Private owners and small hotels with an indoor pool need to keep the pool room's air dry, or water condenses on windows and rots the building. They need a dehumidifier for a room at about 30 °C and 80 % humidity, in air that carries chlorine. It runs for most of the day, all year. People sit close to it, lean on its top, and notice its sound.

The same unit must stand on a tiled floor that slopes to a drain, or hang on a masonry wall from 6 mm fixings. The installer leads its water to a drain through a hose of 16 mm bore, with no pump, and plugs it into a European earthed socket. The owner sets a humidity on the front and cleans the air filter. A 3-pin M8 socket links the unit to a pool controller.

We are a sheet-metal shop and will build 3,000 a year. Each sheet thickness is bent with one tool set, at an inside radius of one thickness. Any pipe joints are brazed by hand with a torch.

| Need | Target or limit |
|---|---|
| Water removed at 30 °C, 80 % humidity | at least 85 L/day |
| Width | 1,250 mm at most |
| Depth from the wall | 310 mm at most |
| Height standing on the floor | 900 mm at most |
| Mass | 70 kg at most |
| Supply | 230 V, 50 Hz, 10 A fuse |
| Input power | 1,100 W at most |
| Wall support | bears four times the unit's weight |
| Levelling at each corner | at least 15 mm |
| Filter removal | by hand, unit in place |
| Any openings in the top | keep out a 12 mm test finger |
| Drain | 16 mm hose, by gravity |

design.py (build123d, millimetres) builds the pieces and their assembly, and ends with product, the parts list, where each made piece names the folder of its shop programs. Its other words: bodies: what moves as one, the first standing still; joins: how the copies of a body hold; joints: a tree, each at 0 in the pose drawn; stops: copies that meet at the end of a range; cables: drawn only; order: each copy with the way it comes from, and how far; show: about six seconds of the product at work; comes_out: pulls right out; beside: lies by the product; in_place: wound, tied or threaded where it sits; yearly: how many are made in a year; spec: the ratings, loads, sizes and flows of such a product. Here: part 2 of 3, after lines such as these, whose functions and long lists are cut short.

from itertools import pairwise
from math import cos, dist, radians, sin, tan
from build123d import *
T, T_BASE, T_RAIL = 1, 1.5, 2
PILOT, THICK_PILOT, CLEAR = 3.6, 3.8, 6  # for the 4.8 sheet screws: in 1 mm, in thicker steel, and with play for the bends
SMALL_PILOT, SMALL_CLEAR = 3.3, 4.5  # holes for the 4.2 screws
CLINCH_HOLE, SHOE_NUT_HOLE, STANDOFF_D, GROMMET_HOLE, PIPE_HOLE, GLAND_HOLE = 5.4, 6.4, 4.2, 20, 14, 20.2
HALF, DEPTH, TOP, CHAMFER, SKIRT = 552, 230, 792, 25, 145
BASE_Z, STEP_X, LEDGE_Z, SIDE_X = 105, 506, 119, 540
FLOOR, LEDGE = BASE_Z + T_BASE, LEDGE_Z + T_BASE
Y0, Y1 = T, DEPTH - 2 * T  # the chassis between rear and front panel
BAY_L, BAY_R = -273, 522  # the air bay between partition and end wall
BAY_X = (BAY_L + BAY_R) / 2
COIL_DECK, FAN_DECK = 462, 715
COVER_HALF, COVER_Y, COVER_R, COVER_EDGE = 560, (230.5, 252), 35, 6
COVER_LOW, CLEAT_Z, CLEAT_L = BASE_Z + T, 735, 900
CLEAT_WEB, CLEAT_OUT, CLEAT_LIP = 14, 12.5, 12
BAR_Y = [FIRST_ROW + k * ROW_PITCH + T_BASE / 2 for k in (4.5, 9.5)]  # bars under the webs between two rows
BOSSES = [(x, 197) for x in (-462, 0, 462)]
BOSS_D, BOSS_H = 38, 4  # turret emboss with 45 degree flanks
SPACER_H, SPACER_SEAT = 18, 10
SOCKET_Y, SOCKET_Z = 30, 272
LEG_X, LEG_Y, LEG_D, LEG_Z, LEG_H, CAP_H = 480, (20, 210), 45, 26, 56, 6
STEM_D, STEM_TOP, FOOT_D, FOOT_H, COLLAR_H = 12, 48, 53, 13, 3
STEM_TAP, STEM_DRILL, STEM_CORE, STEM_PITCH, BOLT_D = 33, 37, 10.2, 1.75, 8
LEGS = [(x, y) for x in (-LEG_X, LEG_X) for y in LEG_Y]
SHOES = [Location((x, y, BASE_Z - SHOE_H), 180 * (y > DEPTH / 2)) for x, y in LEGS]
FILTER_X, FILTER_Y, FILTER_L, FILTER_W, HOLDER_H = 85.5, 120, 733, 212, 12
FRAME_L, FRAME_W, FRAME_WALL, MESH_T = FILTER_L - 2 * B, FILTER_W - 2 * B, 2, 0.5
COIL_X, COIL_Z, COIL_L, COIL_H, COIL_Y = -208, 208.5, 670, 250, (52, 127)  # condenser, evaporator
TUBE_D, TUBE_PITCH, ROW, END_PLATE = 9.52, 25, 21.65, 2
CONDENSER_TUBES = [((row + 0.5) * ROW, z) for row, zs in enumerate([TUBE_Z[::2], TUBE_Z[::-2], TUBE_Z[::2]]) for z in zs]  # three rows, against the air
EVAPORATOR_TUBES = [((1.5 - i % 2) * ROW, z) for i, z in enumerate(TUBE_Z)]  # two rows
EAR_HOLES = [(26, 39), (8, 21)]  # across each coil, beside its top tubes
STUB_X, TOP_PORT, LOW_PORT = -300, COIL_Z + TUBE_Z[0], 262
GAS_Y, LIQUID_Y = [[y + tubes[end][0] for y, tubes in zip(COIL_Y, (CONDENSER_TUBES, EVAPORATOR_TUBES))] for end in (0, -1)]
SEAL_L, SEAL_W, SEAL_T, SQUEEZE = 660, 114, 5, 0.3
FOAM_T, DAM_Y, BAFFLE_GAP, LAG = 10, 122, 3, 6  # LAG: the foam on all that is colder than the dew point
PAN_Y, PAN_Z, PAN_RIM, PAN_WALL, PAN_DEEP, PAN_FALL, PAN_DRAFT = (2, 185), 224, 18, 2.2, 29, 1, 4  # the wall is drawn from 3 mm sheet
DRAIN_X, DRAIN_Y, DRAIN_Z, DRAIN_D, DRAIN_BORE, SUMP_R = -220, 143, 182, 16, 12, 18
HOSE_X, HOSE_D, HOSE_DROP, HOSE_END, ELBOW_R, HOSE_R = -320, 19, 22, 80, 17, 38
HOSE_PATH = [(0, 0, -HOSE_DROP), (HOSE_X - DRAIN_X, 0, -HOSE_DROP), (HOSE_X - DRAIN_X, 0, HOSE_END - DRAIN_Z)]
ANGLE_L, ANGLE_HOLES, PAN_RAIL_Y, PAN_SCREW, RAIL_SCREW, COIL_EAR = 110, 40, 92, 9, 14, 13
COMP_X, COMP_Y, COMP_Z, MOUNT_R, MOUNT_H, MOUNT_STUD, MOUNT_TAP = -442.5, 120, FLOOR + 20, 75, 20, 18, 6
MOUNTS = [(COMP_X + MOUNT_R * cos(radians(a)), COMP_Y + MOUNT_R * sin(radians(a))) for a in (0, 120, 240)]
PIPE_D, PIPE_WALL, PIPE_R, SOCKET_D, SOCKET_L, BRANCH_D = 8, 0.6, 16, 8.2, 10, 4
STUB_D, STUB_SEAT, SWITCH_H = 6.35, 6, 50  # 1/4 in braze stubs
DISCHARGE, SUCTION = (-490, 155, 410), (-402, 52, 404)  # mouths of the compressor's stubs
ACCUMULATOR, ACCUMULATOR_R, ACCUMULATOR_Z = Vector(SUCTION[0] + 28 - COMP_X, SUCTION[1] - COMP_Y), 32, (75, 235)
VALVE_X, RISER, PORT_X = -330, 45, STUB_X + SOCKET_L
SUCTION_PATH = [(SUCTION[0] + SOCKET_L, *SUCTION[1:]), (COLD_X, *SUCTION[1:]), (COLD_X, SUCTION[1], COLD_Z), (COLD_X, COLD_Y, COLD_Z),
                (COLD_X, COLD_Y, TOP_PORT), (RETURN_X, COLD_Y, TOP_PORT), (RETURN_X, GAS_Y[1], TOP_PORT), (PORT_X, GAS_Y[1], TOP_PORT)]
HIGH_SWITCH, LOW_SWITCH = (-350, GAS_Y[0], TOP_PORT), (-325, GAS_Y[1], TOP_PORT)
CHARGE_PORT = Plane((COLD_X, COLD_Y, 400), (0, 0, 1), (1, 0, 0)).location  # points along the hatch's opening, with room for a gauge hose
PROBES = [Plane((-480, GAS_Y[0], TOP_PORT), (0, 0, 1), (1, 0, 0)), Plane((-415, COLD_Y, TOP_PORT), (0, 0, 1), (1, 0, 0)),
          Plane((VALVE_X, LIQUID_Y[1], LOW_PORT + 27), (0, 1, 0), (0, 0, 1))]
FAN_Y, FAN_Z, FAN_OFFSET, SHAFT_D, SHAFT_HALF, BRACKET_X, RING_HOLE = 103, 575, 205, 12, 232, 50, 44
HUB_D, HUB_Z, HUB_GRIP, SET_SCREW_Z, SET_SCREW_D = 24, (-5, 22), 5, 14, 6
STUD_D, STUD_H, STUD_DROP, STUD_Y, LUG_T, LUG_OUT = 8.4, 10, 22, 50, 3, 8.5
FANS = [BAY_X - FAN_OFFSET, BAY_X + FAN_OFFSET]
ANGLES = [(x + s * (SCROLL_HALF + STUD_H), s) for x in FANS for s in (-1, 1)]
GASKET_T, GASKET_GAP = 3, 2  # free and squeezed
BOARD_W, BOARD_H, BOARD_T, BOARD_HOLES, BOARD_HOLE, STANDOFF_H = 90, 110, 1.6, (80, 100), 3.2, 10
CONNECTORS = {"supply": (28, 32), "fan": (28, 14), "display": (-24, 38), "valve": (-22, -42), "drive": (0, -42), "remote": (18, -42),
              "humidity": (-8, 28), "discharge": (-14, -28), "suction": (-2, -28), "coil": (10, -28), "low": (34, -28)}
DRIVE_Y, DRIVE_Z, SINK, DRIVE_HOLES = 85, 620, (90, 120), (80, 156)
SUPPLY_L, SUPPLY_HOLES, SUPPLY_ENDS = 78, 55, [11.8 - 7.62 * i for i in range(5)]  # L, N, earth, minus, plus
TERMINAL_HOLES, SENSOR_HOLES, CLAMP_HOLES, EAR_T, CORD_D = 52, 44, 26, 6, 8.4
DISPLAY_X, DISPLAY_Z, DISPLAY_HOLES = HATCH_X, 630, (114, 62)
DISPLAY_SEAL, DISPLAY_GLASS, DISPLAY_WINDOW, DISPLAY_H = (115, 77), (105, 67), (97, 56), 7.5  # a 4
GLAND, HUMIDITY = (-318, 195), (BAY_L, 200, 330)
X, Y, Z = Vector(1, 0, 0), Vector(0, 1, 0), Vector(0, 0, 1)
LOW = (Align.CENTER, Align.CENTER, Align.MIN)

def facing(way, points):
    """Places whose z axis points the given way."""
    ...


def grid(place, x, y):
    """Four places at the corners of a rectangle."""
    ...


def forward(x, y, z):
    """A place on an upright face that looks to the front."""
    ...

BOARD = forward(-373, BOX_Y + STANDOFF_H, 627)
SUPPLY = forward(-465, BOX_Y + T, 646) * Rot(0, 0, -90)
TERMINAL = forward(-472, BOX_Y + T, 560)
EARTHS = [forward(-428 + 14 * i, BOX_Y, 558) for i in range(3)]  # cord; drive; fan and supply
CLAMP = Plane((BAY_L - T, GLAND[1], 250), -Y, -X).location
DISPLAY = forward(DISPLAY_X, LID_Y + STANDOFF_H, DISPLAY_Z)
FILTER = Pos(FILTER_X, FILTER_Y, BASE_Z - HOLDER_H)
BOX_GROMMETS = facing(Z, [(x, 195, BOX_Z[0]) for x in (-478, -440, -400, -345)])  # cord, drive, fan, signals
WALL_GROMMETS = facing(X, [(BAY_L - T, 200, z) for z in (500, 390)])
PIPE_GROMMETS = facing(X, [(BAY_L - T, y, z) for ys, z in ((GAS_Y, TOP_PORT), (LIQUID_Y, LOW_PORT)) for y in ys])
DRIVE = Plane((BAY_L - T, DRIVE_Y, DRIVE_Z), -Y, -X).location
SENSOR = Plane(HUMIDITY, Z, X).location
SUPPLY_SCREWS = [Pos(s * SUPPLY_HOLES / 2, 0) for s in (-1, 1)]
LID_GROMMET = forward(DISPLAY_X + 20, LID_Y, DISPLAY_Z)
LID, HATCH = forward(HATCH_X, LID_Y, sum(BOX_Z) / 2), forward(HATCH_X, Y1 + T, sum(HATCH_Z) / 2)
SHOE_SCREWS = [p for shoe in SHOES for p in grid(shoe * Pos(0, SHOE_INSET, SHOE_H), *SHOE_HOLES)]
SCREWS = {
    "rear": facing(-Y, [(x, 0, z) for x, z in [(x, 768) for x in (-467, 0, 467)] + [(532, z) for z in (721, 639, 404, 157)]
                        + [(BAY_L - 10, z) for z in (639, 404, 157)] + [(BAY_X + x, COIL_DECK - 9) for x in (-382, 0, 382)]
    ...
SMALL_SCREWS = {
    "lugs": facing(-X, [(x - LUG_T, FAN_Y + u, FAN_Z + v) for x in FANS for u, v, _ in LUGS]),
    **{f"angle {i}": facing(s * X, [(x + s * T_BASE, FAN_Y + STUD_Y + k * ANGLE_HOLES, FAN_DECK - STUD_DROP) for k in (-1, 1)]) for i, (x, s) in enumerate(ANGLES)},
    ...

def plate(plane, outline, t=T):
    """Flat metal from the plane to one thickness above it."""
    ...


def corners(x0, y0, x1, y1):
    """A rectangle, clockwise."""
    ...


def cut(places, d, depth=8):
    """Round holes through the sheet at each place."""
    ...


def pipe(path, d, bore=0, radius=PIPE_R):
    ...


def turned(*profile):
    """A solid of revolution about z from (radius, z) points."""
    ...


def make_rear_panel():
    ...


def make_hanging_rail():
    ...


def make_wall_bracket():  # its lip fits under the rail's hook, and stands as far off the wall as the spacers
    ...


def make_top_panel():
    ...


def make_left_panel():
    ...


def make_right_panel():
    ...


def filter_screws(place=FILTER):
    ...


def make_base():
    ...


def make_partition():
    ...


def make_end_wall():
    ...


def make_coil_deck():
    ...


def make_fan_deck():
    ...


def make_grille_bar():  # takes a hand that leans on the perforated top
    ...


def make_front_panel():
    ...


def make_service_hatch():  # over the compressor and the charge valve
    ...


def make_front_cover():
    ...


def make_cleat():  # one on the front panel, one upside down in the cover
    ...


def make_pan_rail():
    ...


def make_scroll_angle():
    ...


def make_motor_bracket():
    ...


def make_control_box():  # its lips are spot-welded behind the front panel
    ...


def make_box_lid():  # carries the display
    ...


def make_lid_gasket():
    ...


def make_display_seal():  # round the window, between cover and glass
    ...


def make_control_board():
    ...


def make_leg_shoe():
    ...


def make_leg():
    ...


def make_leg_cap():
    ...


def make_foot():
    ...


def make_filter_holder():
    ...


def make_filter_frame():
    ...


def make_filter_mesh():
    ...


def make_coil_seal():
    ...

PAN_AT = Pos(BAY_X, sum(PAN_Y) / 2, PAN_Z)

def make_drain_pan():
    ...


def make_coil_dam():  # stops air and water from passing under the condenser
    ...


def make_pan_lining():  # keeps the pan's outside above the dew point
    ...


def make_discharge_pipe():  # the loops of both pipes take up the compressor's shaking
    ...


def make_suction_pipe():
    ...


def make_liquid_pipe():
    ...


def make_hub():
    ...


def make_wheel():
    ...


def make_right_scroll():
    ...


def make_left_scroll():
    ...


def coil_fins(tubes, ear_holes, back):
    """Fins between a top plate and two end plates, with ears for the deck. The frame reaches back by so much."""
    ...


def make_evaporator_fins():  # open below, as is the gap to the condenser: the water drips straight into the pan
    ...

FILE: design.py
def make_condenser_fins():  # with a floor that the dam seals on, and baffles that reach the walls
    front = Plane.XZ.offset(-3 * ROW)
    with BuildPart() as frame:
        plate(front, corners(0, 0, COIL_L, 0.5), 3 * ROW)
        for x, wall in ((-END_PLATE, BAY_L + 1), (COIL_L + END_PLATE, BAY_R - 1)):
            plate(front, corners(x, PAN_Z + BAFFLE_GAP - COIL_Z, wall - COIL_X, COIL_DECK - COIL_Z))
        add(coil_fins(CONDENSER_TUBES, EAR_HOLES[0], 0))
    return frame.part


def coil_tube(tubes):
    """One circuit of hairpins and return bends, from the top stub down to the low one."""
    left, right, riser, stub, low = -8, COIL_L + 8, -34, STUB_X - COIL_X, LOW_PORT - COIL_Z
    with BuildPart() as tube:
        with BuildLine() as path:
            for i, (y, z) in enumerate(tubes):
                Line((left if i else stub, y, z), (right, y, z))
            for i, (a, b) in enumerate(pairwise(tubes)):
                x, s = (left, -1) if i % 2 else (right, 1)
                ThreePointArc((x, *a), (x + s * TUBE_PITCH / 2, (a[0] + b[0]) / 2, (a[1] + b[1]) / 2), (x, *b))
            y, z = tubes[-1]
            FilletPolyline((left, y, z), (riser, y, z), (riser, y, low), (stub, y, low), radius=15)
        with BuildSketch(Plane((stub, *tubes[0]), z_dir=X)):
            Circle(TUBE_D / 2)
            Circle(SOCKET_D / 2, mode=Mode.SUBTRACT)
        sweep(path=path.wire())
    return tube.part


def make_condenser_tube():
    return coil_tube(CONDENSER_TUBES)


def make_evaporator_tube():
    return coil_tube(EVAPORATOR_TUBES)


def make_compressor():
    here = Vector(COMP_X, COMP_Y, COMP_Z)
    out, back = Vector(DISCHARGE) - here, Vector(SUCTION) - here
    can, (low, high) = ACCUMULATOR, ACCUMULATOR_Z
    with BuildPart() as compressor:
        with Locations((0, 0, -10)):
            Cylinder(56, 260, align=LOW)
        with Locations(can + low * Z):
            Cylinder(ACCUMULATOR_R, high - low, align=LOW)
        fillet(compressor.edges().filter_by(GeomType.CIRCLE), 14)
        with BuildSketch():
            with PolarLocations(MOUNT_R / 2, 3):
                SlotCenterToCenter(MOUNT_R, 30)
            with PolarLocations(MOUNT_R, 3):
                Circle(3.3, mode=Mode.SUBTRACT)
        extrude(amount=3)
        with Locations((-12, -16, 245)):
            Cylinder(20, 22, align=LOW)  # terminal cover with the thermal cut-out
        add(pipe([can + 80 * Z, can + 40 * Z, 40 * Z], 14))
        add(pipe([can + 230 * Z, can + back.Z * Z, back], TUBE_D, radius=12))
        add(pipe([(out.X + 28, out.Y, 235), out + 28 * X, out], TUBE_D, radius=12))
        cut(facing(X, [out, back]), SOCKET_D, 2 * SOCKET_L + 8)
    return compressor.part


STRAINER_Z, STRAINER_L, VALVE_Z = RISER - 8, 60, 122  # above the low ports


def make_strainer():
    s, end = SOCKET_D / 2, STRAINER_L
    return turned((s, 0), (s + 0.7, 0), (s + 0.7, 9), (9.5, 17), (9.5, end - 17), (s + 0.7, end - 9), (s + 0.7, end),
                  (s, end), (s, end - 9.3), (8.6, end - 17.3), (8.6, 17.3), (s, 9.3))


def make_expansion_valve():
    inlet = [(0, 0, VALVE_Z), (0, LIQUID_Y[0] - LIQUID_Y[1], VALVE_Z), (0, LIQUID_Y[0] - LIQUID_Y[1], STRAINER_Z + STRAINER_L - 8)]
    with BuildPart() as valve:
        add(turned((0, VALVE_Z + 42), (18, VALVE_Z + 42), (18, VALVE_Z + 14), (8, VALVE_Z + 14), (8, VALVE_Z - 12), (TUBE_D / 2, VALVE_Z - 12),
                   (TUBE_D / 2, STRAINER_Z), (SOCKET_D / 2, STRAINER_Z), (SOCKET_D / 2, VALVE_Z - 8), (0.9, VALVE_Z - 8), (0.9, VALVE_Z - 4), (0, VALVE_Z - 4)))
        add(pipe(inlet, PIPE_D))
        add(pipe(inlet, PIPE_D - 2 * PIPE_WALL), mode=Mode.SUBTRACT)
        cut([Pos(0, 0, VALVE_Z)], 9, 10)  # the chamber over the needle's seat
    return valve.part


def make_accumulator_jacket():
    can, (low, high) = ACCUMULATOR, ACCUMULATOR_Z
    with BuildPart() as jacket:
        with Locations(can + (low - LAG) * Z):
            Cylinder(ACCUMULATOR_R + LAG, high - low + 2 * LAG, align=LOW)
        fillet(jacket.edges().filter_by(GeomType.CIRCLE), 14 + LAG)
        add(pipe([can + low * Z, can + 40 * Z, can.normalized() * 57 + 40 * Z], 14 + 2 * LAG))
        add(make_compressor(), mode=Mode.SUBTRACT)
    return jacket.part


def lagging(path, radius, probe):
    """Foam tube on a pipe, with a wrap of foam tape over its probe."""
    with BuildPart() as sleeve:
        add(pipe(path, PIPE_D + 2 * LAG, radius=radius))
        with Locations(probe * Pos(3, 0)):
            Cylinder(9 + LAG, 32)
            Cylinder(9, 22, mode=Mode.SUBTRACT)
        add(pipe(path, PIPE_D, radius=radius), mode=Mode.SUBTRACT)
        cut([probe * p for p in facing(X, [(15, 0, 9)])], 4, 12)  # for the lead
    return sleeve.part


def make_suction_lagging():
    top = Vector(COMP_X, COMP_Y, COMP_Z + ACCUMULATOR_Z[1] + LAG) + ACCUMULATOR
    path = [top, (top.X, *SUCTION[1:]), *SUCTION_PATH[1:-1], (BAY_L - T - 2, GAS_Y[1], TOP_PORT)]
    with BuildPart() as sleeve:
        add(lagging(path, [12] + [PIPE_R] * (len(path) - 3), PROBES[1]))
        cut([p * Pos(0, 0, PIPE_D) for p in (Pos(*LOW_SWITCH), CHARGE_PORT)], STUB_D + 2.5, 2 * PIPE_D)
    return sleeve.part


def make_valve_lagging():
    valve = Pos(VALVE_X, LIQUID_Y[1], LOW_PORT + VALVE_Z)
    with BuildPart() as sleeve:
        add(lagging([valve.position, (VALVE_X, LIQUID_Y[1], LOW_PORT), (BAY_L - T - 2, LIQUID_Y[1], LOW_PORT)], PIPE_R, PROBES[2]))
        add(valve * turned((8, 14), (8 + LAG, 14), (8 + LAG, -12 - LAG), (8, -12 - LAG)))
        cut([valve * Pos(0, 0, 1)], 16, 26)
        cut([valve * p for p in facing(Y, [(0, -10, 0)])], PIPE_D, 12)
    return sleeve.part


def make_pressure_switch():
    return turned((0, STUB_SEAT), (STUB_D / 2, STUB_SEAT), (STUB_D / 2, 28), (9, 30), (9, SWITCH_H), (0, SWITCH_H))


def make_charge_valve():
    return turned((0, STUB_SEAT), (STUB_D / 2, STUB_SEAT), (STUB_D / 2, 18), (5.5, 19), (5.5, 36), (0, 36))

def make_saddle():
    with BuildPart() as saddle:
        Cylinder(PIPE_D / 2 + 1, 18, rotation=(0, 90, 0))
        Cylinder(STUB_D / 2 + 1, STUB_SEAT + 8, align=LOW)
        split(bisect_by=Plane.XY)
        cut(facing(X, [(0, 0, 0)]), PIPE_D + 0.1, 20)
        cut([Pos()], BRANCH_D, 2 * STUB_SEAT)
        with Locations((0, 0, STUB_SEAT)):
            Cylinder(STUB_D / 2 + 0.05, 8, align=LOW, mode=Mode.SUBTRACT)
    return saddle.part


def make_probe():
    with BuildPart() as probe:
        with Locations((PIPE_D / 2 + 3, 0)):
            Cylinder(3, 16)
    return probe.part


def make_probe_clip():
    with BuildPart() as clip:
        with BuildSketch():  # round the pipe and the probe, open toward -x
            for grow, mode in ((0.5, Mode.ADD), (0, Mode.SUBTRACT)):
                Circle(PIPE_D / 2 + grow, mode=mode)
                with Locations((PIPE_D / 2, 0)):
                    SlotCenterToCenter(6, 6 + 2 * grow, mode=mode)
            with Locations((-PIPE_D / 2, 0)):
                Rectangle(PIPE_D, PIPE_D - 0.8, mode=Mode.SUBTRACT)
        extrude(amount=6, both=True)
    return clip.part


def make_motor():
    r = SHAFT_D / 2 + 0.03
    return turned((r, -56), (15, -56), (15, -42), (42, -42), (46, -38), (46, 38), (42, 42), (15, 42), (15, 56), (r, 56))


def make_motor_ring():
    return turned((15, 42), (27, 42), (27, BRACKET_X - T_RAIL), (RING_HOLE / 2 + 0.5, BRACKET_X - T_RAIL), (RING_HOLE / 2 + 0.5, 52), (RING_HOLE / 2 - 1, 56), (15, 56))

def make_motor_shaft():
    with BuildPart() as shaft:
        Cylinder(SHAFT_D / 2 - 0.015, 2 * SHAFT_HALF)
        with Locations(*[(0, SHAFT_D / 2, s * SHAFT_HALF) for s in (-1, 1)]):
            Box(SHAFT_D, 2, 110, mode=Mode.SUBTRACT)  # flats for the set screws
    return shaft.part


def make_drive():
    with BuildPart() as drive:
        Box(120, 172, 2, align=LOW)
        Box(116, 138, 45, align=LOW)
        with GridLocations(8, 0, 12, 1):
            Box(2, SINK[1], 32, align=(Align.CENTER, Align.CENTER, Align.MAX))
        cut(grid(Pos(), *DRIVE_HOLES), CLEAR)
    return drive.part


def make_power_supply():
    with BuildPart() as supply:
        Box(SUPPLY_L, 51, 28, align=LOW)
        with Locations((SUPPLY_L / 2 - 7, 0, 15)):
            Box(14, 51, 13, align=LOW, mode=Mode.SUBTRACT)  # the step with the terminals
        cut(SUPPLY_SCREWS, 3, 5)
    return supply.part


def eared(w, h, high, pitch):
    """A small plastic housing with a screw ear on each side."""
    with BuildPart() as housing:
        Box(w, h, high, align=LOW)
        with BuildSketch():
            SlotCenterToCenter(pitch, 11)
        extrude(amount=EAR_T)
        cut([Pos(s * pitch / 2, 0) for s in (-1, 1)], SMALL_CLEAR, 14)
    return housing.part


def make_terminal_block():
    return eared(42, 24, 24, TERMINAL_HOLES)


def make_humidity_sensor():
    return eared(32, 18, 14, SENSOR_HOLES)


def make_cord_clamp():
    with BuildPart() as clamp:
        add(eared(14, 12, 12, CLAMP_HOLES))
        cut(facing(Y, [(0, 0, CORD_D / 2 - 0.8)]), CORD_D, 14)  # squeezes the sheath by a tenth
        Box(CORD_D - 1, 14, CORD_D, mode=Mode.SUBTRACT)
    return clamp.part


def make_display():
    with BuildPart() as display:
        Box(122, 70, BOARD_T, align=LOW)
        Box(*DISPLAY_GLASS, DISPLAY_H, align=LOW)
        cut(grid(Pos(), *DISPLAY_HOLES), BOARD_HOLE)
    return display.part


def make_spacer():
    with BuildPart() as spacer:
        add(turned((2.2, 0), (13.5, 0), (13.5, 3), (10, SPACER_H), (4.6, SPACER_H), (4.6, SPACER_SEAT), (2.2, SPACER_SEAT)))
        fillet(spacer.faces().sort_by(Axis.Z)[-1].outer_wire().edges(), 1.5)
    return spacer.part


def make_socket():
    with BuildPart() as socket:
        add(turned((0, -12), (5, -12), (5, 0), (6.5, 0), (6.5, 11), (2, 11), (2, 13), (0, 13)))  # with its dust cap on
        with Locations((0, 0, 4)):
            with PolarLocations(6.7, 12):
                Cylinder(0.7, 7, align=LOW, mode=Mode.SUBTRACT)
    return socket.part


def make_gland():
    with BuildPart() as gland:
        add(turned((4.2, -8), (10, -8), (10, 0), (12, 0), (12, 20), (8, 27), (4.2, 27)))
        for z, h in ((0, 6.5), (7.5, 10)):
            with Locations((0, 0, z)):
                add(nut(20, 25, h))
    return gland.part


def make_plug():
    with BuildPart() as plug:
        add(turned((0, 0), (18.4, 0), (18.4, 17.5), (19.75, 17.5), (19.75, 21), (11, 38), (6, 62), (0, 62)))
        with GridLocations(19, 0, 2, 1):
            Cylinder(2.4, 19, align=(Align.CENTER, Align.CENTER, Align.MAX))
    return plug.part


def make_earth_tag():
    with BuildPart() as tag:
        Cylinder(4.25, 0.8, align=LOW)
        with Locations((0, -9)):
            Box(5, 12, 0.8, align=LOW)
        with Locations((0, -13)):
            Box(5, 10, 4.5, align=LOW)
        Hole(2.15)
    return tag.part


def rubber_grommet(hole, bore, lip):
    r = hole / 2
    return turned((bore / 2, -2), (r + lip, -2), (r + lip, 0), (r, 0), (r, T), (r + lip, T), (r + lip, T + 2), (bore / 2, T + 2))


def make_pipe_grommet():  # slit, to go round the tube once that is brazed
    with BuildPart() as grommet:
        add(rubber_grommet(PIPE_HOLE, TUBE_D, 1.2))
        Box(PIPE_HOLE, 0.2, 8, align=(Align.MIN, Align.CENTER, Align.CENTER), mode=Mode.SUBTRACT)
    return grommet.part


def make_thumb_screw():
    with BuildPart() as screw:
        add(turned((0, -16), (1.6, -16), (2, -15.6), (2, 0), (4, 0), (4, 6), (8, 6), (8, 9.5), (0, 9.5)))
        with Locations((0, 0, 6)), PolarLocations(8, 46):
            Box(0.6, 0.6, 3.5, rotation=(0, 0, 45), align=LOW, mode=Mode.SUBTRACT)
    return screw.part


def make_mount():
    return turned((3, 0), (10, 0), (10, MOUNT_H), (3, MOUNT_H), (3, MOUNT_H + MOUNT_STUD), (0, MOUNT_H + MOUNT_STUD), (0, MOUNT_TAP), (3, MOUNT_TAP))


def make_drain_elbow():
    with BuildPart() as elbow:
        add(pipe([(0, 0, 0), (0, 0, -HOSE_DROP), (-44, 0, -HOSE_DROP)], DRAIN_D, DRAIN_BORE, ELBOW_R))  # takes a 16 mm hose
        add(turned((8, -0.1), (16, -0.1), (16, -3), (8, -3)))  # flange, a glue line under the sump
        with Locations(*facing(X, [(-44, 0, -HOSE_DROP)])):
            add(turned((7, 0), (8, 0), (8.3, 6), (7, 6)))  # barb
        add(ring(DRAIN_BORE, DRAIN_D - 0.06, PAN_WALL))  # glued into the pan's hole
    return elbow.part


def make_hose():
    return pipe([(-22, 0, -HOSE_DROP), *HOSE_PATH[1:]], HOSE_D, DRAIN_D, HOSE_R)


def make_hose_lagging():
    return pipe([(0, 0, -3), *HOSE_PATH], HOSE_D + 2 * LAG, HOSE_D, [ELBOW_R, HOSE_R])


def ring(bore, d, h):
    return turned((bore / 2, 0), (d / 2, 0), (d / 2, h), (bore / 2, h))


def nut(d, flats, h):
    with BuildPart() as part:
        with BuildSketch():
            RegularPolygon(flats / 2, 6, major_radius=False)
            Circle(d / 2, mode=Mode.SUBTRACT)
        extrude(amount=h)
    return part.part


def pan_screw(d, length, head, high, point=0.5):
    with BuildPart() as screw:
        add(turned((0, -length), (max(d / 2 - point, 0.5), -length), (d / 2, point - length), (d / 2, 0), (head / 2, 0), (head / 2, high), (0, high)))
        fillet(screw.faces().sort_by(Axis.Z)[-1].edges(), 0.55 * high)
        with Locations((0, 0, high), Location((0, 0, high), 90)):
            Box(0.9 * d, 0.2 * d, high, mode=Mode.SUBTRACT)
    return screw.part


def socket_screw(body, flats, top):
    with BuildPart() as screw:
        add(body)
        with BuildSketch(Plane.XY.offset(top)):
            RegularPolygon(flats / 2, 6, major_radius=False)
        extrude(amount=-0.7 * flats, mode=Mode.SUBTRACT)
    return screw.part


def along_x(x):
    return Plane.YZ.offset(x).location * Pos(FAN_Y, FAN_Z)


def turn(s):
    return Rot(0, 0, 0 if s > 0 else 180)


if __name__ == "__main__":
    screw, small_screw = pan_screw(4.8, 9.5, 9.1, 4, 3.8), pan_screw(4.2, 13, 8, 3.5, 3.4)
    m3_short, m3, m4, m6 = pan_screw(3, 3, 5.6, 2.4), pan_screw(3, 6, 5.6, 2.4), pan_screw(4, 16, 8, 3.1), pan_screw(6, 8, 12, 4.6)
    bolt = socket_screw(turned((0, -25), (4, -25), (4, 0), (6.5, 0), (6.5, 8), (0, 8)), 6, 8)
    set_screw = socket_screw(turned((0, -8), (2.4, -8), (3, -7.4), (3, 0), (0, 0)), 3, 0)
    clinch = turned((2, -0.9), (2.7, -0.9), (2.7, 0), (3.95, 0), (3.95, 2), (2, 2))
    shoe_nut, m5 = turned((2.5, -0.9), (3.2, -0.9), (3.2, 0), (4.35, 0), (4.35, 2), (2.5, 2)), pan_screw(5, 8, 9.5, 3.7)
    standoff, washer, thumb_screw = ring(3, STANDOFF_D, STANDOFF_H), ring(8.1, 14.8, 2), make_thumb_screw()
    mount_nut = nut(6, 10, 5.2) + turned((3, 5.2), (4.7, 5.2), (4, 7), (3, 7))
    leg, cap, foot, shoe, spacer, mount = make_leg(), make_leg_cap(), make_foot(), make_leg_shoe(), make_spacer(), make_mount()
    liquid_pipe, probe, switch = make_liquid_pipe(), make_probe(), make_pressure_switch()
    wheel, hub, left_scroll, right_scroll = make_wheel(), make_hub(), make_left_scroll(), make_right_scroll()
    scroll_angle, bracket, motor_ring, bar = make_scroll_angle(), make_motor_bracket(), make_motor_ring(), make_grille_bar()
    cleat, pan_rail, probe_clip = make_cleat(), make_pan_rail(), make_probe_clip()
    grommet, pipe_grommet = rubber_grommet(GROMMET_HOLE, 14, 1.8), make_pipe_grommet()
    saddle, stud, tag = make_saddle(), turned((0, 0), (2, 0), (2, 12), (0, 12)), make_earth_tag()
    earth_washer, earth_nut, mount_washer = ring(4.1, 7.6, 0.9), nut(4, 7, 3.2), ring(6.1, 11.8, 1.6)
    drain = Pos(DRAIN_X, DRAIN_Y, DRAIN_Z)
    bosses = facing(-Y, [(x, -BOSS_H, z) for x, z in BOSSES])
    socket, gland = facing(-X, [(-HALF, SOCKET_Y, SOCKET_Z)])[0], Pos(*GLAND, BASE_Z) * Rot(180, 0, 0)
    board_screws, display_screws = grid(BOARD, *BOARD_HOLES), grid(DISPLAY, *DISPLAY_HOLES)
    assembly = Compound(children=[
        Pos() * make_base(),  # Base-1
        Pos() * make_rear_panel(),  # Rear panel-1
        Pos() * make_hanging_rail(),  # Hanging rail-1
        Pos(0, 525, 0) * make_wall_bracket(),  # Wall bracket-1
        Pos() * make_top_panel(),  # Top panel-1
        Pos() * make_left_panel(),  # Left panel-1
        Pos() * make_right_panel(),  # Right panel-1
        Pos() * make_partition(),  # Partition-1
        Pos() * make_end_wall(),  # End wall-1
        Pos() * make_coil_deck(),  # Coil deck-1
        Pos() * make_fan_deck(),  # Fan deck-1
        *[Pos(BAY_X, y, FAN_DECK + T_BASE) * bar for y in BAR_Y],  # Grille bar
        Pos() * make_front_panel(),  # Front panel-1
        HATCH * make_service_hatch(),  # Service hatch-1
        Pos() * make_front_cover(),  # Front cover-1
        Pos(0, Y1 + T, CLEAT_Z) * cleat,  # Cleat-1
        Pos(0, COVER_Y[1] - T_BASE, CLEAT_Z + 2 * CLEAT_WEB + CLEAT_LIP - 0.5) * Rot(180, 0, 0) * cleat,  # Cleat-2
        *[p * spacer for p in bosses],  # Wall spacer
        *[p * shoe for p in SHOES],  # Leg shoe
        *[Pos(*p, LEG_Z) * leg for p in LEGS],  # Leg
        *[Pos(*p, LEG_Z + LEG_H) * cap for p in LEGS],  # Leg cap
        *[Pos(*p, 0) * foot for p in LEGS],  # Foot
        *[p * Pos(0, 0, T_BASE) * washer for p in SHOES],  # Leg washer
        *[p * Pos(0, 0, T_BASE + 2) * bolt for p in SHOES],  # Leg bolt
        *[p * Pos(0, 0, T_BASE) * shoe_nut for p in SHOE_SCREWS],  # Shoe nut
        *[p * Pos(0, 0, -T_BASE) * Rot(180, 0, 0) * m5 for p in SHOE_SCREWS],  # Shoe screw
        FILTER * make_filter_holder(),  # Filter holder-1
        FILTER * Pos(0, 0, T) * make_filter_mesh(),  # Filter mesh-1
        FILTER * Pos(0, 0, T + MESH_T) * make_filter_frame(),  # Filter frame-1
        Pos(COIL_X, COIL_Y[0], COIL_Z) * make_condenser_fins(),  # Condenser fins-1
        Pos(COIL_X, COIL_Y[0], COIL_Z) * make_condenser_tube(),  # Condenser tube-1
        Pos(COIL_X, COIL_Y[1], COIL_Z) * make_evaporator_fins(),  # Evaporator fins-1
        Pos(COIL_X, COIL_Y[1], COIL_Z) * make_evaporator_tube(),  # Evaporator tube-1
        Pos(COIL_X + COIL_L / 2, sum(COIL_Y) / 2 + ROW, COIL_DECK - SEAL_T) * make_coil_seal(),  # Coil seal-1
        PAN_AT * make_drain_pan(),  # Drain pan-1
        Plane((BAY_X, DAM_Y, PAN_Z), X, -Y).location * make_coil_dam(),  # Coil dam-1
        PAN_AT * make_pan_lining(),  # Pan lining-1
        *[Pos(x, PAN_RAIL_Y, PAN_Z) * turn(s) * pan_rail for x, s in ((BAY_L, 1), (BAY_R, -1))],  # Pan rail
        drain * make_drain_elbow(),  # Drain elbow-1
        drain * make_hose(),  # Drain hose-1
        drain * facing(-X, [(-27, 0, -HOSE_DROP)])[0] * ring(HOSE_D, HOSE_D + 1.4, 9),  # Hose clip-1
        drain * make_hose_lagging(),  # Hose lagging-1
        Pos(COMP_X, COMP_Y, COMP_Z) * make_compressor(),  # Compressor-1
        Pos(COMP_X, COMP_Y, COMP_Z) * make_accumulator_jacket(),  # Accumulator jacket-1
        *[Pos(*p, FLOOR) * mount for p in MOUNTS],  # Compressor mount
        *[Pos(*p, COMP_Z + 3) * mount_nut for p in MOUNTS],  # Mount nut
        *[Pos(*p, BASE_Z - 1.6) * mount_washer for p in MOUNTS],  # Mount washer
        *[Pos(*p, BASE_Z - 1.6) * Rot(180, 0, 0) * m6 for p in MOUNTS],  # Mount screw
        Pos() * make_discharge_pipe(),  # Discharge pipe-1
        Pos() * make_suction_pipe(),  # Suction pipe-1
        Pos() * make_suction_lagging(),  # Suction lagging-1
        Pos() * make_valve_lagging(),  # Valve lagging-1
        *[p * pipe_grommet for p in PIPE_GROMMETS],  # Pipe grommet
        *[Pos(VALVE_X, y, LOW_PORT) * liquid_pipe for y in LIQUID_Y],  # Liquid pipe
        Pos(VALVE_X, LIQUID_Y[0], LOW_PORT + STRAINER_Z) * make_strainer(),  # Strainer-1
        Pos(VALVE_X, LIQUID_Y[1], LOW_PORT) * make_expansion_valve(),  # Expansion valve-1
        *[p * saddle for p in (Pos(*HIGH_SWITCH), Pos(*LOW_SWITCH), CHARGE_PORT)],  # Saddle
        Pos(*HIGH_SWITCH) * switch,  # High pressure switch-1
        Pos(*LOW_SWITCH) * switch,  # Low pressure switch-1
        CHARGE_PORT * make_charge_valve(),  # Charge valve-1
        *[p.location * probe for p in PROBES],  # Temperature probe
        *[p.location * probe_clip for p in PROBES],  # Probe clip
        along_x(BAY_X) * make_motor(),  # Fan motor-1
        along_x(BAY_X) * make_motor_shaft(),  # Fan motor shaft-1
        *[along_x(BAY_X) * Rot(a, 0, 0) * motor_ring for a in (180, 0)],  # Motor ring
        *[Pos(BAY_X + s * BRACKET_X, FAN_Y, FAN_DECK) * turn(-s) * bracket for s in (-1, 1)],  # Motor bracket
        *[along_x(x) * wheel for x in FANS],  # Wheel
        *[along_x(x) * hub for x in FANS],  # Hub
        *[along_x(x) * facing(Y, [(0, SHAFT_D / 2 - 1 + 8, SET_SCREW_Z)])[0] * set_screw for x in FANS],  # Set screw
        *[along_x(x) * left_scroll for x in FANS],  # Left scroll
        *[along_x(x) * right_scroll for x in FANS],  # Right scroll
        *[Pos(x, FAN_Y + STUD_Y, FAN_DECK) * turn(s) * scroll_angle for x, s in ANGLES],  # Scroll angle
        Pos() * make_control_box(),  # Control box-1
        LID * make_box_lid(),  # Box lid-1
        LID * Pos(0, 0, -GASKET_T) * make_lid_gasket(),  # Lid gasket-1
        BOARD * make_control_board(),  # Control board-1
        SUPPLY * make_power_supply(),  # Power supply-1
        TERMINAL * make_terminal_block(),  # Terminal block-1
        *[p * stud for p in EARTHS],  # Earth stud
        *[p * Pos(0, 0, T) * tag for p in EARTHS],  # Earth tag
        *[p * Pos(0, 0, T + 0.8) * earth_washer for p in EARTHS],  # Earth washer
        *[p * Pos(0, 0, T + 1.7) * earth_nut for p in EARTHS],  # Earth nut
        DRIVE * make_drive(),  # Inverter drive-1
        SENSOR * make_humidity_sensor(),  # Humidity sensor-1
        DISPLAY * make_display(),  # Display-1
        forward(DISPLAY_X, COVER_Y[1] - T_BASE - GASKET_T, DISPLAY_Z) * make_display_seal(),  # Display seal-1
        socket * make_socket(),  # Signal socket-1
        socket * Pos(0, 0, -T - 2.5) * nut(10, 12, 2.5),  # Socket nut-1
        gland * make_gland(),  # Cable gland-1

        gland * Pos(0, 0, -T_BASE - 6) * nut(20, 26, 6),  # Gland nut-1
        CLAMP * make_cord_clamp(),  # Cord clamp-1
        Pos(GLAND[0], 440, 19.75) * Rot(90, 0, 0) * make_plug(),  # Plug-1
        *[p * grommet for p in BOX_GROMMETS + WALL_GROMMETS + [LID_GROMMET]],  # Grommet
        *[p * Pos(0, 0, -STANDOFF_H) * standoff for p in board_screws + display_screws],  # Standoff
        *[p * Pos(0, 0, BOARD_T) * m3 for p in board_screws + display_screws],  # Board screw
        *[SUPPLY * p * Pos(0, 0, -T) * Rot(180, 0, 0) * m3_short for p in SUPPLY_SCREWS],  # Supply screw
        *[p * Pos(0, 0, -T) * Rot(180, 0, 0) * clinch for p in bosses],  # Clinch nut
        *[p * Pos(0, 0, HOLDER_H + T_BASE) * clinch for p in filter_screws()],  # Clinch nut
        *[p * Pos(0, 0, SPACER_SEAT) * m4 for p in bosses],  # Machine screw
        *[p * Rot(180, 0, 0) * thumb_screw for p in filter_screws()],  # Thumb screw

        *[p * screw for row in SCREWS.values() for p in row],  # Screw
        *[p * small_screw for row in SMALL_SCREWS.values() for p in row],  # Small screw
    ])


def made(material, finish, *names):
    return {name: {"folder": name.lower().replace(" ", "_"), "material": material, "finish": finish} for name in names}


def unit(name, material, finish, grams, *threads, **more):
    threads = [{"male": male, "d": d, "pitch": pitch, "from": a, "to": b} for male, d, pitch, a, b in threads]
    return {"bought": name, "material": material, "finish": finish, "grams": grams, **({"threads": threads} if threads else {}), **more}


def copies(piece, *numbers):
    return [f"{piece}-{n}" for n in numbers]


def put(way, travel, *names):
    return {"put": list(names), "from": list(way), "travel": travel}


def along(path, *names):
    return {"put": list(names), "path": path}


def group(name, first, *steps):
    return {"group": name, "steps": [{"put": first}, *steps]}


def drive(*rows, travel=16):
    """A step for each row of screws."""
    steps = []
    for piece, table in (("Screw", SCREWS), ("Small screw", SMALL_SCREWS)):
        first = 1
        for row, places in table.items():
            if row in rows:
                steps.append(put(Plane(places[0]).z_dir, travel, *copies(piece, *range(first, first + len(places)))))
            first += len(places)
    return steps


def wire(d, finish, *points):
    """A cable through the points, straight at both ends."""
    p = [Vector(q) for q in points]
    ways = [(b - a).normalized() for a, b in pairwise(p)]
    ways = [(a + b).normalized() for a, b in pairwise(ways[:1] + ways + ways[-1:])]
    return {"d": d, "finish": finish, "through": [["frame", list(q), list(w)] for q, w in zip(p, ways)]}


def at(place, *point):
    return (place * Pos(*point)).position


def through(grommet, x=0, y=0, way=1):
    return [at(grommet, x, y, way * z) for z in (-12, 12)]


def signal(n, connector, *points):
    """A lead from the board out of the box, the n-th of nine in the grommet."""
    x, y = 5 * cos(radians(40 * n)), 5 * sin(radians(40 * n))
    start = [at(BOARD, *CONNECTORS[connector], z) for z in (BOARD_T, 20)]
    return wire(2.6, "black rubber", *start, *through(BOX_GROMMETS[3], x, y, -1), *points)


def probe_lead(i):
    return [at(PROBES[i].location, out, 0, z) for out, z in ((30, 9), (19, 9), (10, 9.5), (7, 8))]


def supply_end(i):
    return [at(SUPPLY, SUPPLY_L / 2 + out, SUPPLY_ENDS[i], 10) for out in (10, 0)]


SHEATHS = [at(p, 0, 0, 10) for p in BOX_GROMMETS[:3]]  # where the mains cables part into their cores
TAGS, DRIVE_LOW = [at(p, 0, -18, 3) for p in EARTHS], DRIVE_Z - 69
POLES = [(14, "brown plastic"), (0, "blue plastic")]
TO_MOTOR = [(-225, 205, 494), (-150, 210, 481), (0, 210, 479), (70, 196, 479), (BAY_X, 150, 485), (BAY_X, FAN_Y, 510), (BAY_X, FAN_Y, FAN_Z - 46)]
CABLES = [
    wire(1, "white plastic", (-HALF - 12, SOCKET_Y, SOCKET_Z), (-HALF - 14.5, SOCKET_Y, SOCKET_Z - 13), (-HALF - 8, SOCKET_Y, SOCKET_Z - 22),
         (-HALF - 2, SOCKET_Y, SOCKET_Z - 15), (-HALF - 1.5, SOCKET_Y, SOCKET_Z - 6)),  # the dust cap's tether
    wire(CORD_D, "black rubber", (GLAND[0], 378, 19.75), (GLAND[0], 320, 22), (GLAND[0], 215, 54), (*GLAND, 76), (*GLAND, 125), (*GLAND, 150),
         *[at(CLAMP, 0, y, z) for y, z in ((-45, 12), (-16, CORD_D / 2), (-8, CORD_D / 2), (8, CORD_D / 2), (16, CORD_D / 2), (40, 16))],
         (-360, 208, 345), (-440, 186, 420), (-476, 180, 470), at(BOX_GROMMETS[0], 0, 0, -12), SHEATHS[0]),
    *[wire(2.8, colour, SHEATHS[0], at(TERMINAL, x, -24, 16), at(TERMINAL, x, -12, 10)) for x, colour in POLES],
    *[wire(2.8, "green plastic", sheath, tag + (0, 6, -10), tag) for sheath, tag in zip(SHEATHS, TAGS)],
    *[wire(2.4, colour, at(TERMINAL, x, 12, 10), at(TERMINAL, x, 24, 10), *supply_end(i)) for i, (x, colour) in enumerate(POLES)],
    wire(2.4, "green plastic", TAGS[2], TAGS[2] + (-4, 10, -8), (-420, 184, 556), (-450, 180, 586), *supply_end(2)),
    *[wire(2.4, colour, at(TERMINAL, x, 12, 18), at(TERMINAL, x, 20, 30), at(TERMINAL, x - 25, 0, 38), sheath) for x, colour in POLES for sheath in SHEATHS[1:]],
    wire(CORD_D, "black rubber", SHEATHS[1], at(BOX_GROMMETS[1], 0, 0, -12), (-432, 176, 496), (-410, 145, 504), (-370, 122, 518), (-325, 106, 520),
         (-305, 103, DRIVE_LOW - 16), (-305, 103, DRIVE_LOW)),  # mains and earth to the drive
    wire(6.5, "black rubber", SHEATHS[2], at(BOX_GROMMETS[2], 0, 0, -12), (-380, 204, 494), (-320, 204, 494),
         *[p - 3 * Z for p in through(WALL_GROMMETS[0])], *TO_MOTOR),  # mains and earth to the fan
    wire(7, "black rubber", (-305, 55, DRIVE_LOW), (-305, 55, DRIVE_LOW - 20), (-330, 82, 505), (-420, 96, 465), (COMP_X - 12, COMP_Y - 22, COMP_Z + 285),
         (COMP_X - 12, COMP_Y - 22, COMP_Z + 267)),  # three phases and earth
    *[wire(2, colour, *supply_end(i)[::-1], (-435, 190, 592), (-420, 200, 615), *[at(BOARD, CONNECTORS["supply"][0] + x, CONNECTORS["supply"][1], z) for z in (22, BOARD_T)])
      for i, x, colour in ((4, -2, "red plastic"), (3, 2, "black plastic"))],
    wire(3.5, "black rubber", *[at(BOARD, *CONNECTORS["display"], z) for z in (BOARD_T, 20)], (-370, 205, 660), at(LID_GROMMET, 0, 0, -14), at(LID_GROMMET, 0, 0, STANDOFF_H)),
    signal(0, "fan", (-315, 200, 502), *[p + 3.5 * Z for p in through(WALL_GROMMETS[0])], *[Vector(p) + (5, 5, 0) for p in TO_MOTOR]),
    signal(1, "humidity", (-318, 202, 410), *through(WALL_GROMMETS[1]), (-252, 214, 365), (-264, 219, 333), (-266, 209, 330)),
    signal(2, "valve", (VALVE_X, 190, 430), (VALVE_X, 172, LOW_PORT + VALVE_Z + 28), (VALVE_X, LIQUID_Y[1] + 18, LOW_PORT + VALVE_Z + 28)),
    signal(3, "coil", (-340, 190, 400), (-335, 185, 330), *probe_lead(2)),
    signal(4, "suction", (-385, 210, 497), *probe_lead(1)),
    signal(5, "remote", (-400, 150, 490), (-490, 40, 495), (-530, 22, 440), (-536, 14, 320), (-531, 20, 278), (-533, SOCKET_Y, SOCKET_Z),
           (12 - HALF, SOCKET_Y, SOCKET_Z)),  # the socket's own lead, plugged in through the hatch and the box
    signal(6, "discharge", (-420, 135, 495), *probe_lead(0)),
    signal(7, "low", (-338, 178, 508), Vector(LOW_SWITCH) + (0, 0, SWITCH_H + 8), Vector(LOW_SWITCH) + SWITCH_H * Z),
    signal(8, "drive", (-308, 178, 506), (-302, 145, 514), (-300, 132, DRIVE_LOW - 18), (-300, 132, DRIVE_LOW)),
    wire(4, "black rubber", Vector(HIGH_SWITCH) + SWITCH_H * Z, Vector(HIGH_SWITCH) + (SWITCH_H + 10) * Z, (-318, 40, DRIVE_LOW - 25),
         (-305, 35, DRIVE_LOW - 12), (-305, 35, DRIVE_LOW)),  # two cores to the drive's safe stop: the switch cuts its gate supply, with no software between
]

STEEL, BLACK, ALUMINIUM = "galvanised steel DX51D", "#2b2b2d paint", "aluminium 5052-H32"
COIL = "finned coil 670 x 250, {} rows of grooved 3/8 in copper tube, 4.2 MPa, {} aluminium slit fins at 1.6"
CONDENSER, EVAPORATOR = COIL.format(3, "epoxy-coated"), COIL.format(2, "hydrophilic coated")
LAGGING = "nitrile foam rubber pipe insulation {} x 6, slit and self-adhesive, with its tape"
MOTOR = "EC fan motor 230 V 110 W, 300 to 1700 rpm, PWM input and overheat protection, two shaft ends 12 mm, with rubber rings"
SOCKET, GLAND_NAME = "circular connector M8 A, 3 pins, panel, front mount, with dust cap", "nylon cord gland M20 x 1.5 with locknut, for cords of 7 to 10 mm"
PROBE = "NTC probe 10k with spring clip for 8 mm pipe"
CIRCUIT = ["Compressor-1", "Discharge pipe-1", "Condenser tube-1", "Liquid pipe-1", "Strainer-1", "Expansion valve-1", "Liquid pipe-2",
           "Evaporator tube-1", "Suction pipe-1", "Compressor-1"]
BRANCHES = [("Discharge pipe-1", "High pressure switch-1"), ("Suction pipe-1", "Low pressure switch-1"), ("Suction pipe-1", "Charge valve-1")]
FOOT_OUT, FOOT_IN = [360 * travel / STEM_PITCH for travel in (LEG_Z - STEM_TOP, LEG_Z - FOOT_H - COLLAR_H)]
THREE, FOUR = (1, 2, 3), (1, 2, 3, 4)
SHOE_NUTS = copies("Shoe nut", *range(1, len(SHOE_SCREWS) + 1))
LAGGED = {"Hose lagging-1": "Drain hose-1", "Accumulator jacket-1": "Compressor-1", "Suction lagging-1": "Suction pipe-1", "Valve lagging-1": "Liquid pipe-2"}
SCROLLS = ["Left scroll-1", "Right scroll-1", "Left scroll-2", "Right scroll-2"]

product = {
    "name": "Inverter pool dehumidifier, 96 L/day",
    "yearly": 3000,
    "pieces": {
        **made(STEEL, BLACK, "Base", "Rear panel", "Hanging rail", "Top panel", "Left panel", "Right panel", "Filter holder", "Grille bar"),
        **made(STEEL, BLACK, "Partition", "End wall", "Coil deck", "Fan deck", "Front panel", "Control box", "Pan rail", "Scroll angle", "Motor bracket"),
        **made(STEEL, BLACK, "Wall bracket", "Service hatch", "Box lid"),
        **made(STEEL, "#0c0c0c paint", "Leg shoe"), **made(ALUMINIUM, "#dcdddd paint", "Front cover"), **made(ALUMINIUM, "aluminium", "Cleat"),
        **made("aluminium 6061-T6", "aluminium", "Leg", "Hub"), **made("aluminium 6061-T6", "chrome", "Leg cap"),
        **made("copper", "copper", "Discharge pipe", "Suction pipe", "Liquid pipe"),
        **made("ABS", "black plastic", "Left scroll", "Right scroll", "Filter frame", "Drain pan"), **made("PP-GF30", "white plastic", "Wheel"),
        **made("fabric", "grey plastic", "Filter mesh"), **made("foam", "black rubber", "Coil seal", "Coil dam", "Pan lining", "Lid gasket", "Display seal"),
        **made("FR4", "green plastic", "Control board"),
        "Compressor": unit("hermetic rotary inverter compressor R32, 10 cm3, 230 V 900 W, with accumulator and thermal cut-out", "steel", "black paint", 8800),
        "Condenser fins": unit(CONDENSER, "aluminium", "#3f6f9f paint", 2300), "Condenser tube": unit(CONDENSER, "copper", "copper", 3400),
        "Evaporator fins": unit(EVAPORATOR, "aluminium", "#3f6f9f paint", 1600), "Evaporator tube": unit(EVAPORATOR, "copper", "copper", 2300),
        "Strainer": unit("copper strainer 19 x 60, 8 mm sockets", "copper", "copper", 20),
        "Expansion valve": unit("electronic expansion valve, seat 1.8 mm, stepper coil 24 V", "brass", "brass", 180),
        "High pressure switch": unit("pressure switch, opens at 4.0 MPa, 1/4 in braze stub", "brass", "brass", 30),
        "Low pressure switch": unit("pressure switch, opens at 0.15 MPa, 1/4 in braze stub", "brass", "brass", 30),
        "Suction lagging": unit(LAGGING.format(PIPE_D), "foam", "black rubber", 20), "Valve lagging": unit(LAGGING.format(PIPE_D), "foam", "black rubber", 5),
        "Accumulator jacket": unit(LAGGING.format(2 * ACCUMULATOR_R), "foam", "black rubber", 18), "Hose lagging": unit(LAGGING.format(HOSE_D), "foam", "black rubber", 6),
        "Saddle": unit("copper saddle tee for 8 mm pipe, 1/4 in socket", "copper", "copper", 4),
        "Charge valve": unit("access valve 1/4 in with cap, braze stub", "brass", "brass", 15),
        "Temperature probe": unit(PROBE, "copper", "copper", 4), "Probe clip": unit(PROBE, "stainless spring steel 301", "steel", 2, flexible=True),
        "Compressor mount": unit("rubber buffer mount 20 x 20 M6, 40 Shore A, stud 18 mm and tapped hole", "rubber and steel", "black rubber", 20,
                                 (True, 6, 1, [0, 0, MOUNT_H], [0, 0, MOUNT_H + MOUNT_STUD]), (False, 6, 1, [0, 0, 0], [0, 0, MOUNT_TAP])),
        "Fan motor": unit(MOTOR, "aluminium and copper", "aluminium", 1600), "Fan motor shaft": unit(MOTOR, "stainless steel 420", "steel", 410),
        "Motor ring": unit(MOTOR, "rubber", "black rubber", 20),
        "Inverter drive": unit("enclosed compressor inverter drive 230 V 1200 W, with PFC, RS-485, safe torque off input for a pressure switch, and heat sink", "aluminium", "aluminium", 1100),
        "Power supply": unit("enclosed power supply 24 V 25 W, 1.1 A, case 78 x 51 x 28", "aluminium", "aluminium", 170,
                             *[(False, 3, 0.5, list(at(p, 0, 0, 0)), list(at(p, 0, 0, 2.5))) for p in SUPPLY_SCREWS]),
        "Terminal block": unit("fused terminal block, 3 poles, 4 mm2, 450 V, with fuse 10 A in the live pole", "pa6", "white plastic", 30),
        "Humidity sensor": unit("humidity and temperature sensor 5 V, I2C, in a vented housing", "abs", "white plastic", 12),
        "Display": unit("serial touch display module 4.3 in, LED backlight, 5 V 1 W, with Wi-Fi", "glass", "black plastic", 110),
        "Signal socket": unit(SOCKET, "pa6", "black plastic", 7, (True, 10, 0.75, [0, 0, -12], [0, 0, 0])),
        "Socket nut": unit(SOCKET, "brass", "nickel", 1, (False, 10, 0.75, [0, 0, 0], [0, 0, 2.5])),
        "Cable gland": unit(GLAND_NAME, "pa6", "black plastic", 13, (True, 20, 1.5, [0, 0, -8], [0, 0, 0])),
        "Gland nut": unit(GLAND_NAME, "pa6", "black plastic", 2, (False, 20, 1.5, [0, 0, 0], [0, 0, 6])),
        "Plug": unit("European mains plug CEE 7/7, 16 A, 2.5 m cord 3 x 1.5 mm2", "pvc", "black plastic", 320),  # 1.9 m of it are outside
        "Earth tag": unit("crimp ring terminal M4, 1.5-2.5 mm2", "copper", "tin", 1),
        "Earth washer": unit("split spring washer DIN 127 B M4", "spring steel", "zinc steel", 0.2),
        "Mount washer": unit("split spring washer DIN 127 B M6", "spring steel", "zinc steel", 0.9),
        "Leg washer": unit("split spring washer DIN 127 B M8", "spring steel", "blackened steel", 1.6),
        "Cord clamp": unit("nylon cord clamp with two screw ears, for cords of 8 to 9 mm", "pa6", "white plastic", 3),
        "Grommet": unit("rubber grommet for a 20 mm hole, 20 x 14, 1 mm panel", "rubber", "black rubber", 2),
        "Pipe grommet": unit("slit rubber grommet for a 14 mm hole and 3/8 in tube, 1 mm panel", "rubber EPDM", "black rubber", 1),
        "Drain elbow": unit("flanged drain elbow for 16 mm hose", "abs", "black plastic", 9),
        "Drain hose": unit("corrugated PVC condensate hose 16 x 19 with smooth cuff, least bend radius 30", "pvc", "grey plastic", 20, flexible=True, tube=HOSE_D),
        "Hose clip": unit("ear hose clip 19 mm", "stainless steel 304", "steel", 4, flexible=True),
        "Wall spacer": unit("rubber foot 27 x 18, screw hole M4", "rubber", "black rubber", 9),
        "Foot": unit("levelling foot M12 x 32, chromed steel base 53, 450 kg", "steel", "chrome", 110, (True, STEM_D, STEM_PITCH, [0, 0, FOOT_H + COLLAR_H], [0, 0, STEM_TOP])),
        "Screw": {"bought": "TAPPING 4.8x9.5", "material": "stainless steel 304", "finish": "chrome"}, "Small screw": {"bought": "TAPPING 4.2x13"},
        "Machine screw": {"bought": "ISO7045 M4x16"}, "Board screw": {"bought": "ISO7045 M3x6"}, "Supply screw": {"bought": "ISO7045 M3x3"},
        "Mount screw": {"bought": "ISO7045 M6x8"}, "Mount nut": {"bought": "ISO7040 M6"},
        "Set screw": {"bought": "ISO4026 M6x8", "material": "stainless steel 304"},  # with a locking patch
        "Leg bolt": {"bought": "ISO4762 M8x25", "finish": "blackened steel"},
        "Shoe screw": {"bought": "ISO7045 M5x8", "material": "stainless steel 304"}, "Shoe nut": {"bought": "CLINCH M5"},
        "Thumb screw": unit("knurled thumb screw M4 x 16, with collar, head 16 x 9.5", "stainless steel 303", "stainless steel", 9, (True, 4, 0.7, [0, 0, 0], [0, 0, -16])),
        "Clinch nut": {"bought": "CLINCH M4"}, "Standoff": {"bought": "STANDOFF M3x10"},
        "Earth stud": {"bought": "STUD M4x12"}, "Earth nut": {"bought": "ISO4032 M4"},
    },
    "bodies": {"frame": [], "fan": ["Fan motor shaft-1", *copies("Wheel", 1, 2), *copies("Hub", 1, 2), *copies("Set screw", 1, 2)],
               **{f"foot {n}": [f"Foot-{n}"] for n in FOUR}},
    "joins": [
        ["Hanging rail-1", "Rear panel-1", "weld"],  # tacks above and below, before coating
        ["Cleat-2", "Front cover-1", "weld"],  # tacks along its web, before coating
        ["Control box-1", "Front panel-1", "weld"],  # spots along its lips, before coating
        *[[a, b, "solder"] for a, b in pairwise(CIRCUIT)],  # all of these are hard brazed by torch
        *[[f"Saddle-{n}", end, "solder"] for n, ends in enumerate(BRANCHES, 1) for end in ends],
        *[[f"Probe clip-{n}", on, "clamp"] for n, on in enumerate(["Discharge pipe-1", "Suction pipe-1", "Liquid pipe-2"], 1)],
        *[[f"Wheel-{n}", f"Hub-{n}", "overmould"] for n in (1, 2)],
        *[[f"Motor ring-{n}", f"Motor bracket-{n}", "press"] for n in (1, 2)],
        *[[f"Clinch nut-{n}", "Rear panel-1" if n < 4 else "Base-1", "press"] for n in range(1, 6)],
        *[[nut, "Base-1", "press"] for nut in SHOE_NUTS],
        *[[f"Standoff-{n}", "Control box-1" if n < 5 else "Box lid-1", "press"] for n in range(1, 9)],
        *[[f"Earth stud-{n}", "Control box-1", "press"] for n in THREE], ["Filter mesh-1", "Filter frame-1", "glue"],
        ["Coil seal-1", "Coil deck-1", "glue"], ["Coil dam-1", "Drain pan-1", "glue"], ["Pan lining-1", "Drain pan-1", "glue"],
        ["Lid gasket-1", "Box lid-1", "glue"], ["Display seal-1", "Front cover-1", "glue"], *[[*pair, "glue"] for pair in LAGGED.items()],
        ["Drain elbow-1", "Drain pan-1", "glue"], ["Drain hose-1", "Drain elbow-1", "press"], ["Hose clip-1", "Drain hose-1", "crimp"],
    ],
    "joints": [{"name": "fan", "type": "hinge", "on": "frame", "moves": "fan", "at": [BAY_X, FAN_Y, FAN_Z], "axis": [1, 0, 0]},
               *[{"name": f"level {n}", "type": "screw", "on": "frame", "moves": f"foot {n}", "at": [*p, 0], "axis": [0, 0, 1], "pitch": STEM_PITCH,
                  "range": [FOOT_OUT, FOOT_IN], "comes_out": True} for n, p in enumerate(LEGS, 1)]],
    "stops": [{"joint": f"level {n}", "at": FOOT_IN, "between": [f"Foot-{n}", f"Leg-{n}"]} for n in FOUR],
    "cables": CABLES,
    "beside": ["Wall bracket-1"],  # comes with the unit, for the owner's wall, which isn't drawn
    "order": [
        {"put": ["Base-1"]}, put(Z, 10, *copies("Clinch nut", 4, 5), *SHOE_NUTS),  # clinch nuts and welded pieces go on before coating
        put(Z, 20, *copies("Compressor mount", *THREE)), put(-Z, 5, *copies("Mount washer", *THREE)), put(-Z, 15, *copies("Mount screw", *THREE)),
        *[step for n in FOUR for step in (
            group(f"leg {n}", [f"Leg shoe-{n}"], put(-Z, 10, f"Leg cap-{n}"), put(-Z, 10, f"Leg-{n}"), put(Z, 25, f"Leg washer-{n}"),
                  put(Z, 45, f"Leg bolt-{n}"), put(-Z, 30, f"Foot-{n}")),
            put(-Z, 30, f"@leg {n}"))],
        put(-Z, 25, *copies("Shoe screw", *range(1, len(SHOE_SCREWS) + 1))),
        put(Z, 50, "Partition-1"), *drive("partition"),
        group("coils", ["Coil deck-1"], put(-Z, 25, "Coil seal-1"), put(-Z, 30, "Condenser fins-1", "Condenser tube-1"),
              put(-Z, 30, "Evaporator fins-1", "Evaporator tube-1"), *drive("coils")),
        along([[35, 0, 0], [0, 0, 520]], "@coils"), put(Z, 380, "End wall-1"), *drive("end wall", "deck left", "deck right"),
        group("pan", ["Drain pan-1"], put(Z, 35, "Coil dam-1"), put(-Z, 50, "Pan lining-1"), put(-Z, 20, "Drain elbow-1", *copies("Pan rail", 1, 2)), *drive("pan")),
        along([[0, 0, -22], [0, -220, 0]], "@pan"), *drive("rail left", "rail right", travel=40),
        {"put": ["Drain hose-1"], "in_place": "threaded"}, {"put": ["Hose clip-1"], "in_place": "threaded"},  # the clip goes on with the hose
        put(Z, 620, "Compressor-1"), put(Z, 15, *copies("Mount nut", *THREE)),
        group("valve", ["Expansion valve-1"], put(-Z, 15, "Strainer-1"), put(-Z, 15, *copies("Liquid pipe", 1, 2))),
        along([[-12, 0, 0], [0, 180, 0]], "@valve"),
        group("suction", ["Suction pipe-1"], put(Z, 10, "Saddle-2"), put(Z, 10, "Low pressure switch-1"), put(X, 10, "Saddle-3"), put(X, 10, "Charge valve-1")),
        along([[-12, 0, 0], [0, 0, 330]], "@suction"),
        group("discharge", ["Discharge pipe-1"], put(Z, 10, "Saddle-1"), put(Z, 10, "High pressure switch-1")), along([[-12, 0, 0], [0, 0, 480]], "@discharge"),
        *[put(p.x_dir, 15, f"Temperature probe-{n}", f"Probe clip-{n}") for n, p in enumerate(PROBES, 1)],
        *[{"put": [sleeve], "in_place": "opened"} for sleeve in [*copies("Pipe grommet", *FOUR), *LAGGED]],  # along their slits, after brazing and the leak test
        put(-X, 15, *copies("Grommet", 5, 6)), put(X, 20, "Humidity sensor-1"), *drive("humidity"), put(-X, 60, "Inverter drive-1"), *drive("drive"),
        put(-Z, 15, "Cable gland-1"), put(Z, 15, "Gland nut-1"), put(Z, 30, "Plug-1"), put(-X, 20, "Cord clamp-1"), *drive("clamp"),
        *[group(f"wheel {n}", [f"Hub-{n}"], put(-X, 120, f"Wheel-{n}"), put(Z, 12, f"Set screw-{n}")) for n in (1, 2)],  # moulded on the hub
        *[group(f"scroll {i}", [half], put(Z, 40, f"Scroll angle-{i + 1}"), *drive(f"angle {i}")) for i, half in enumerate(SCROLLS)],
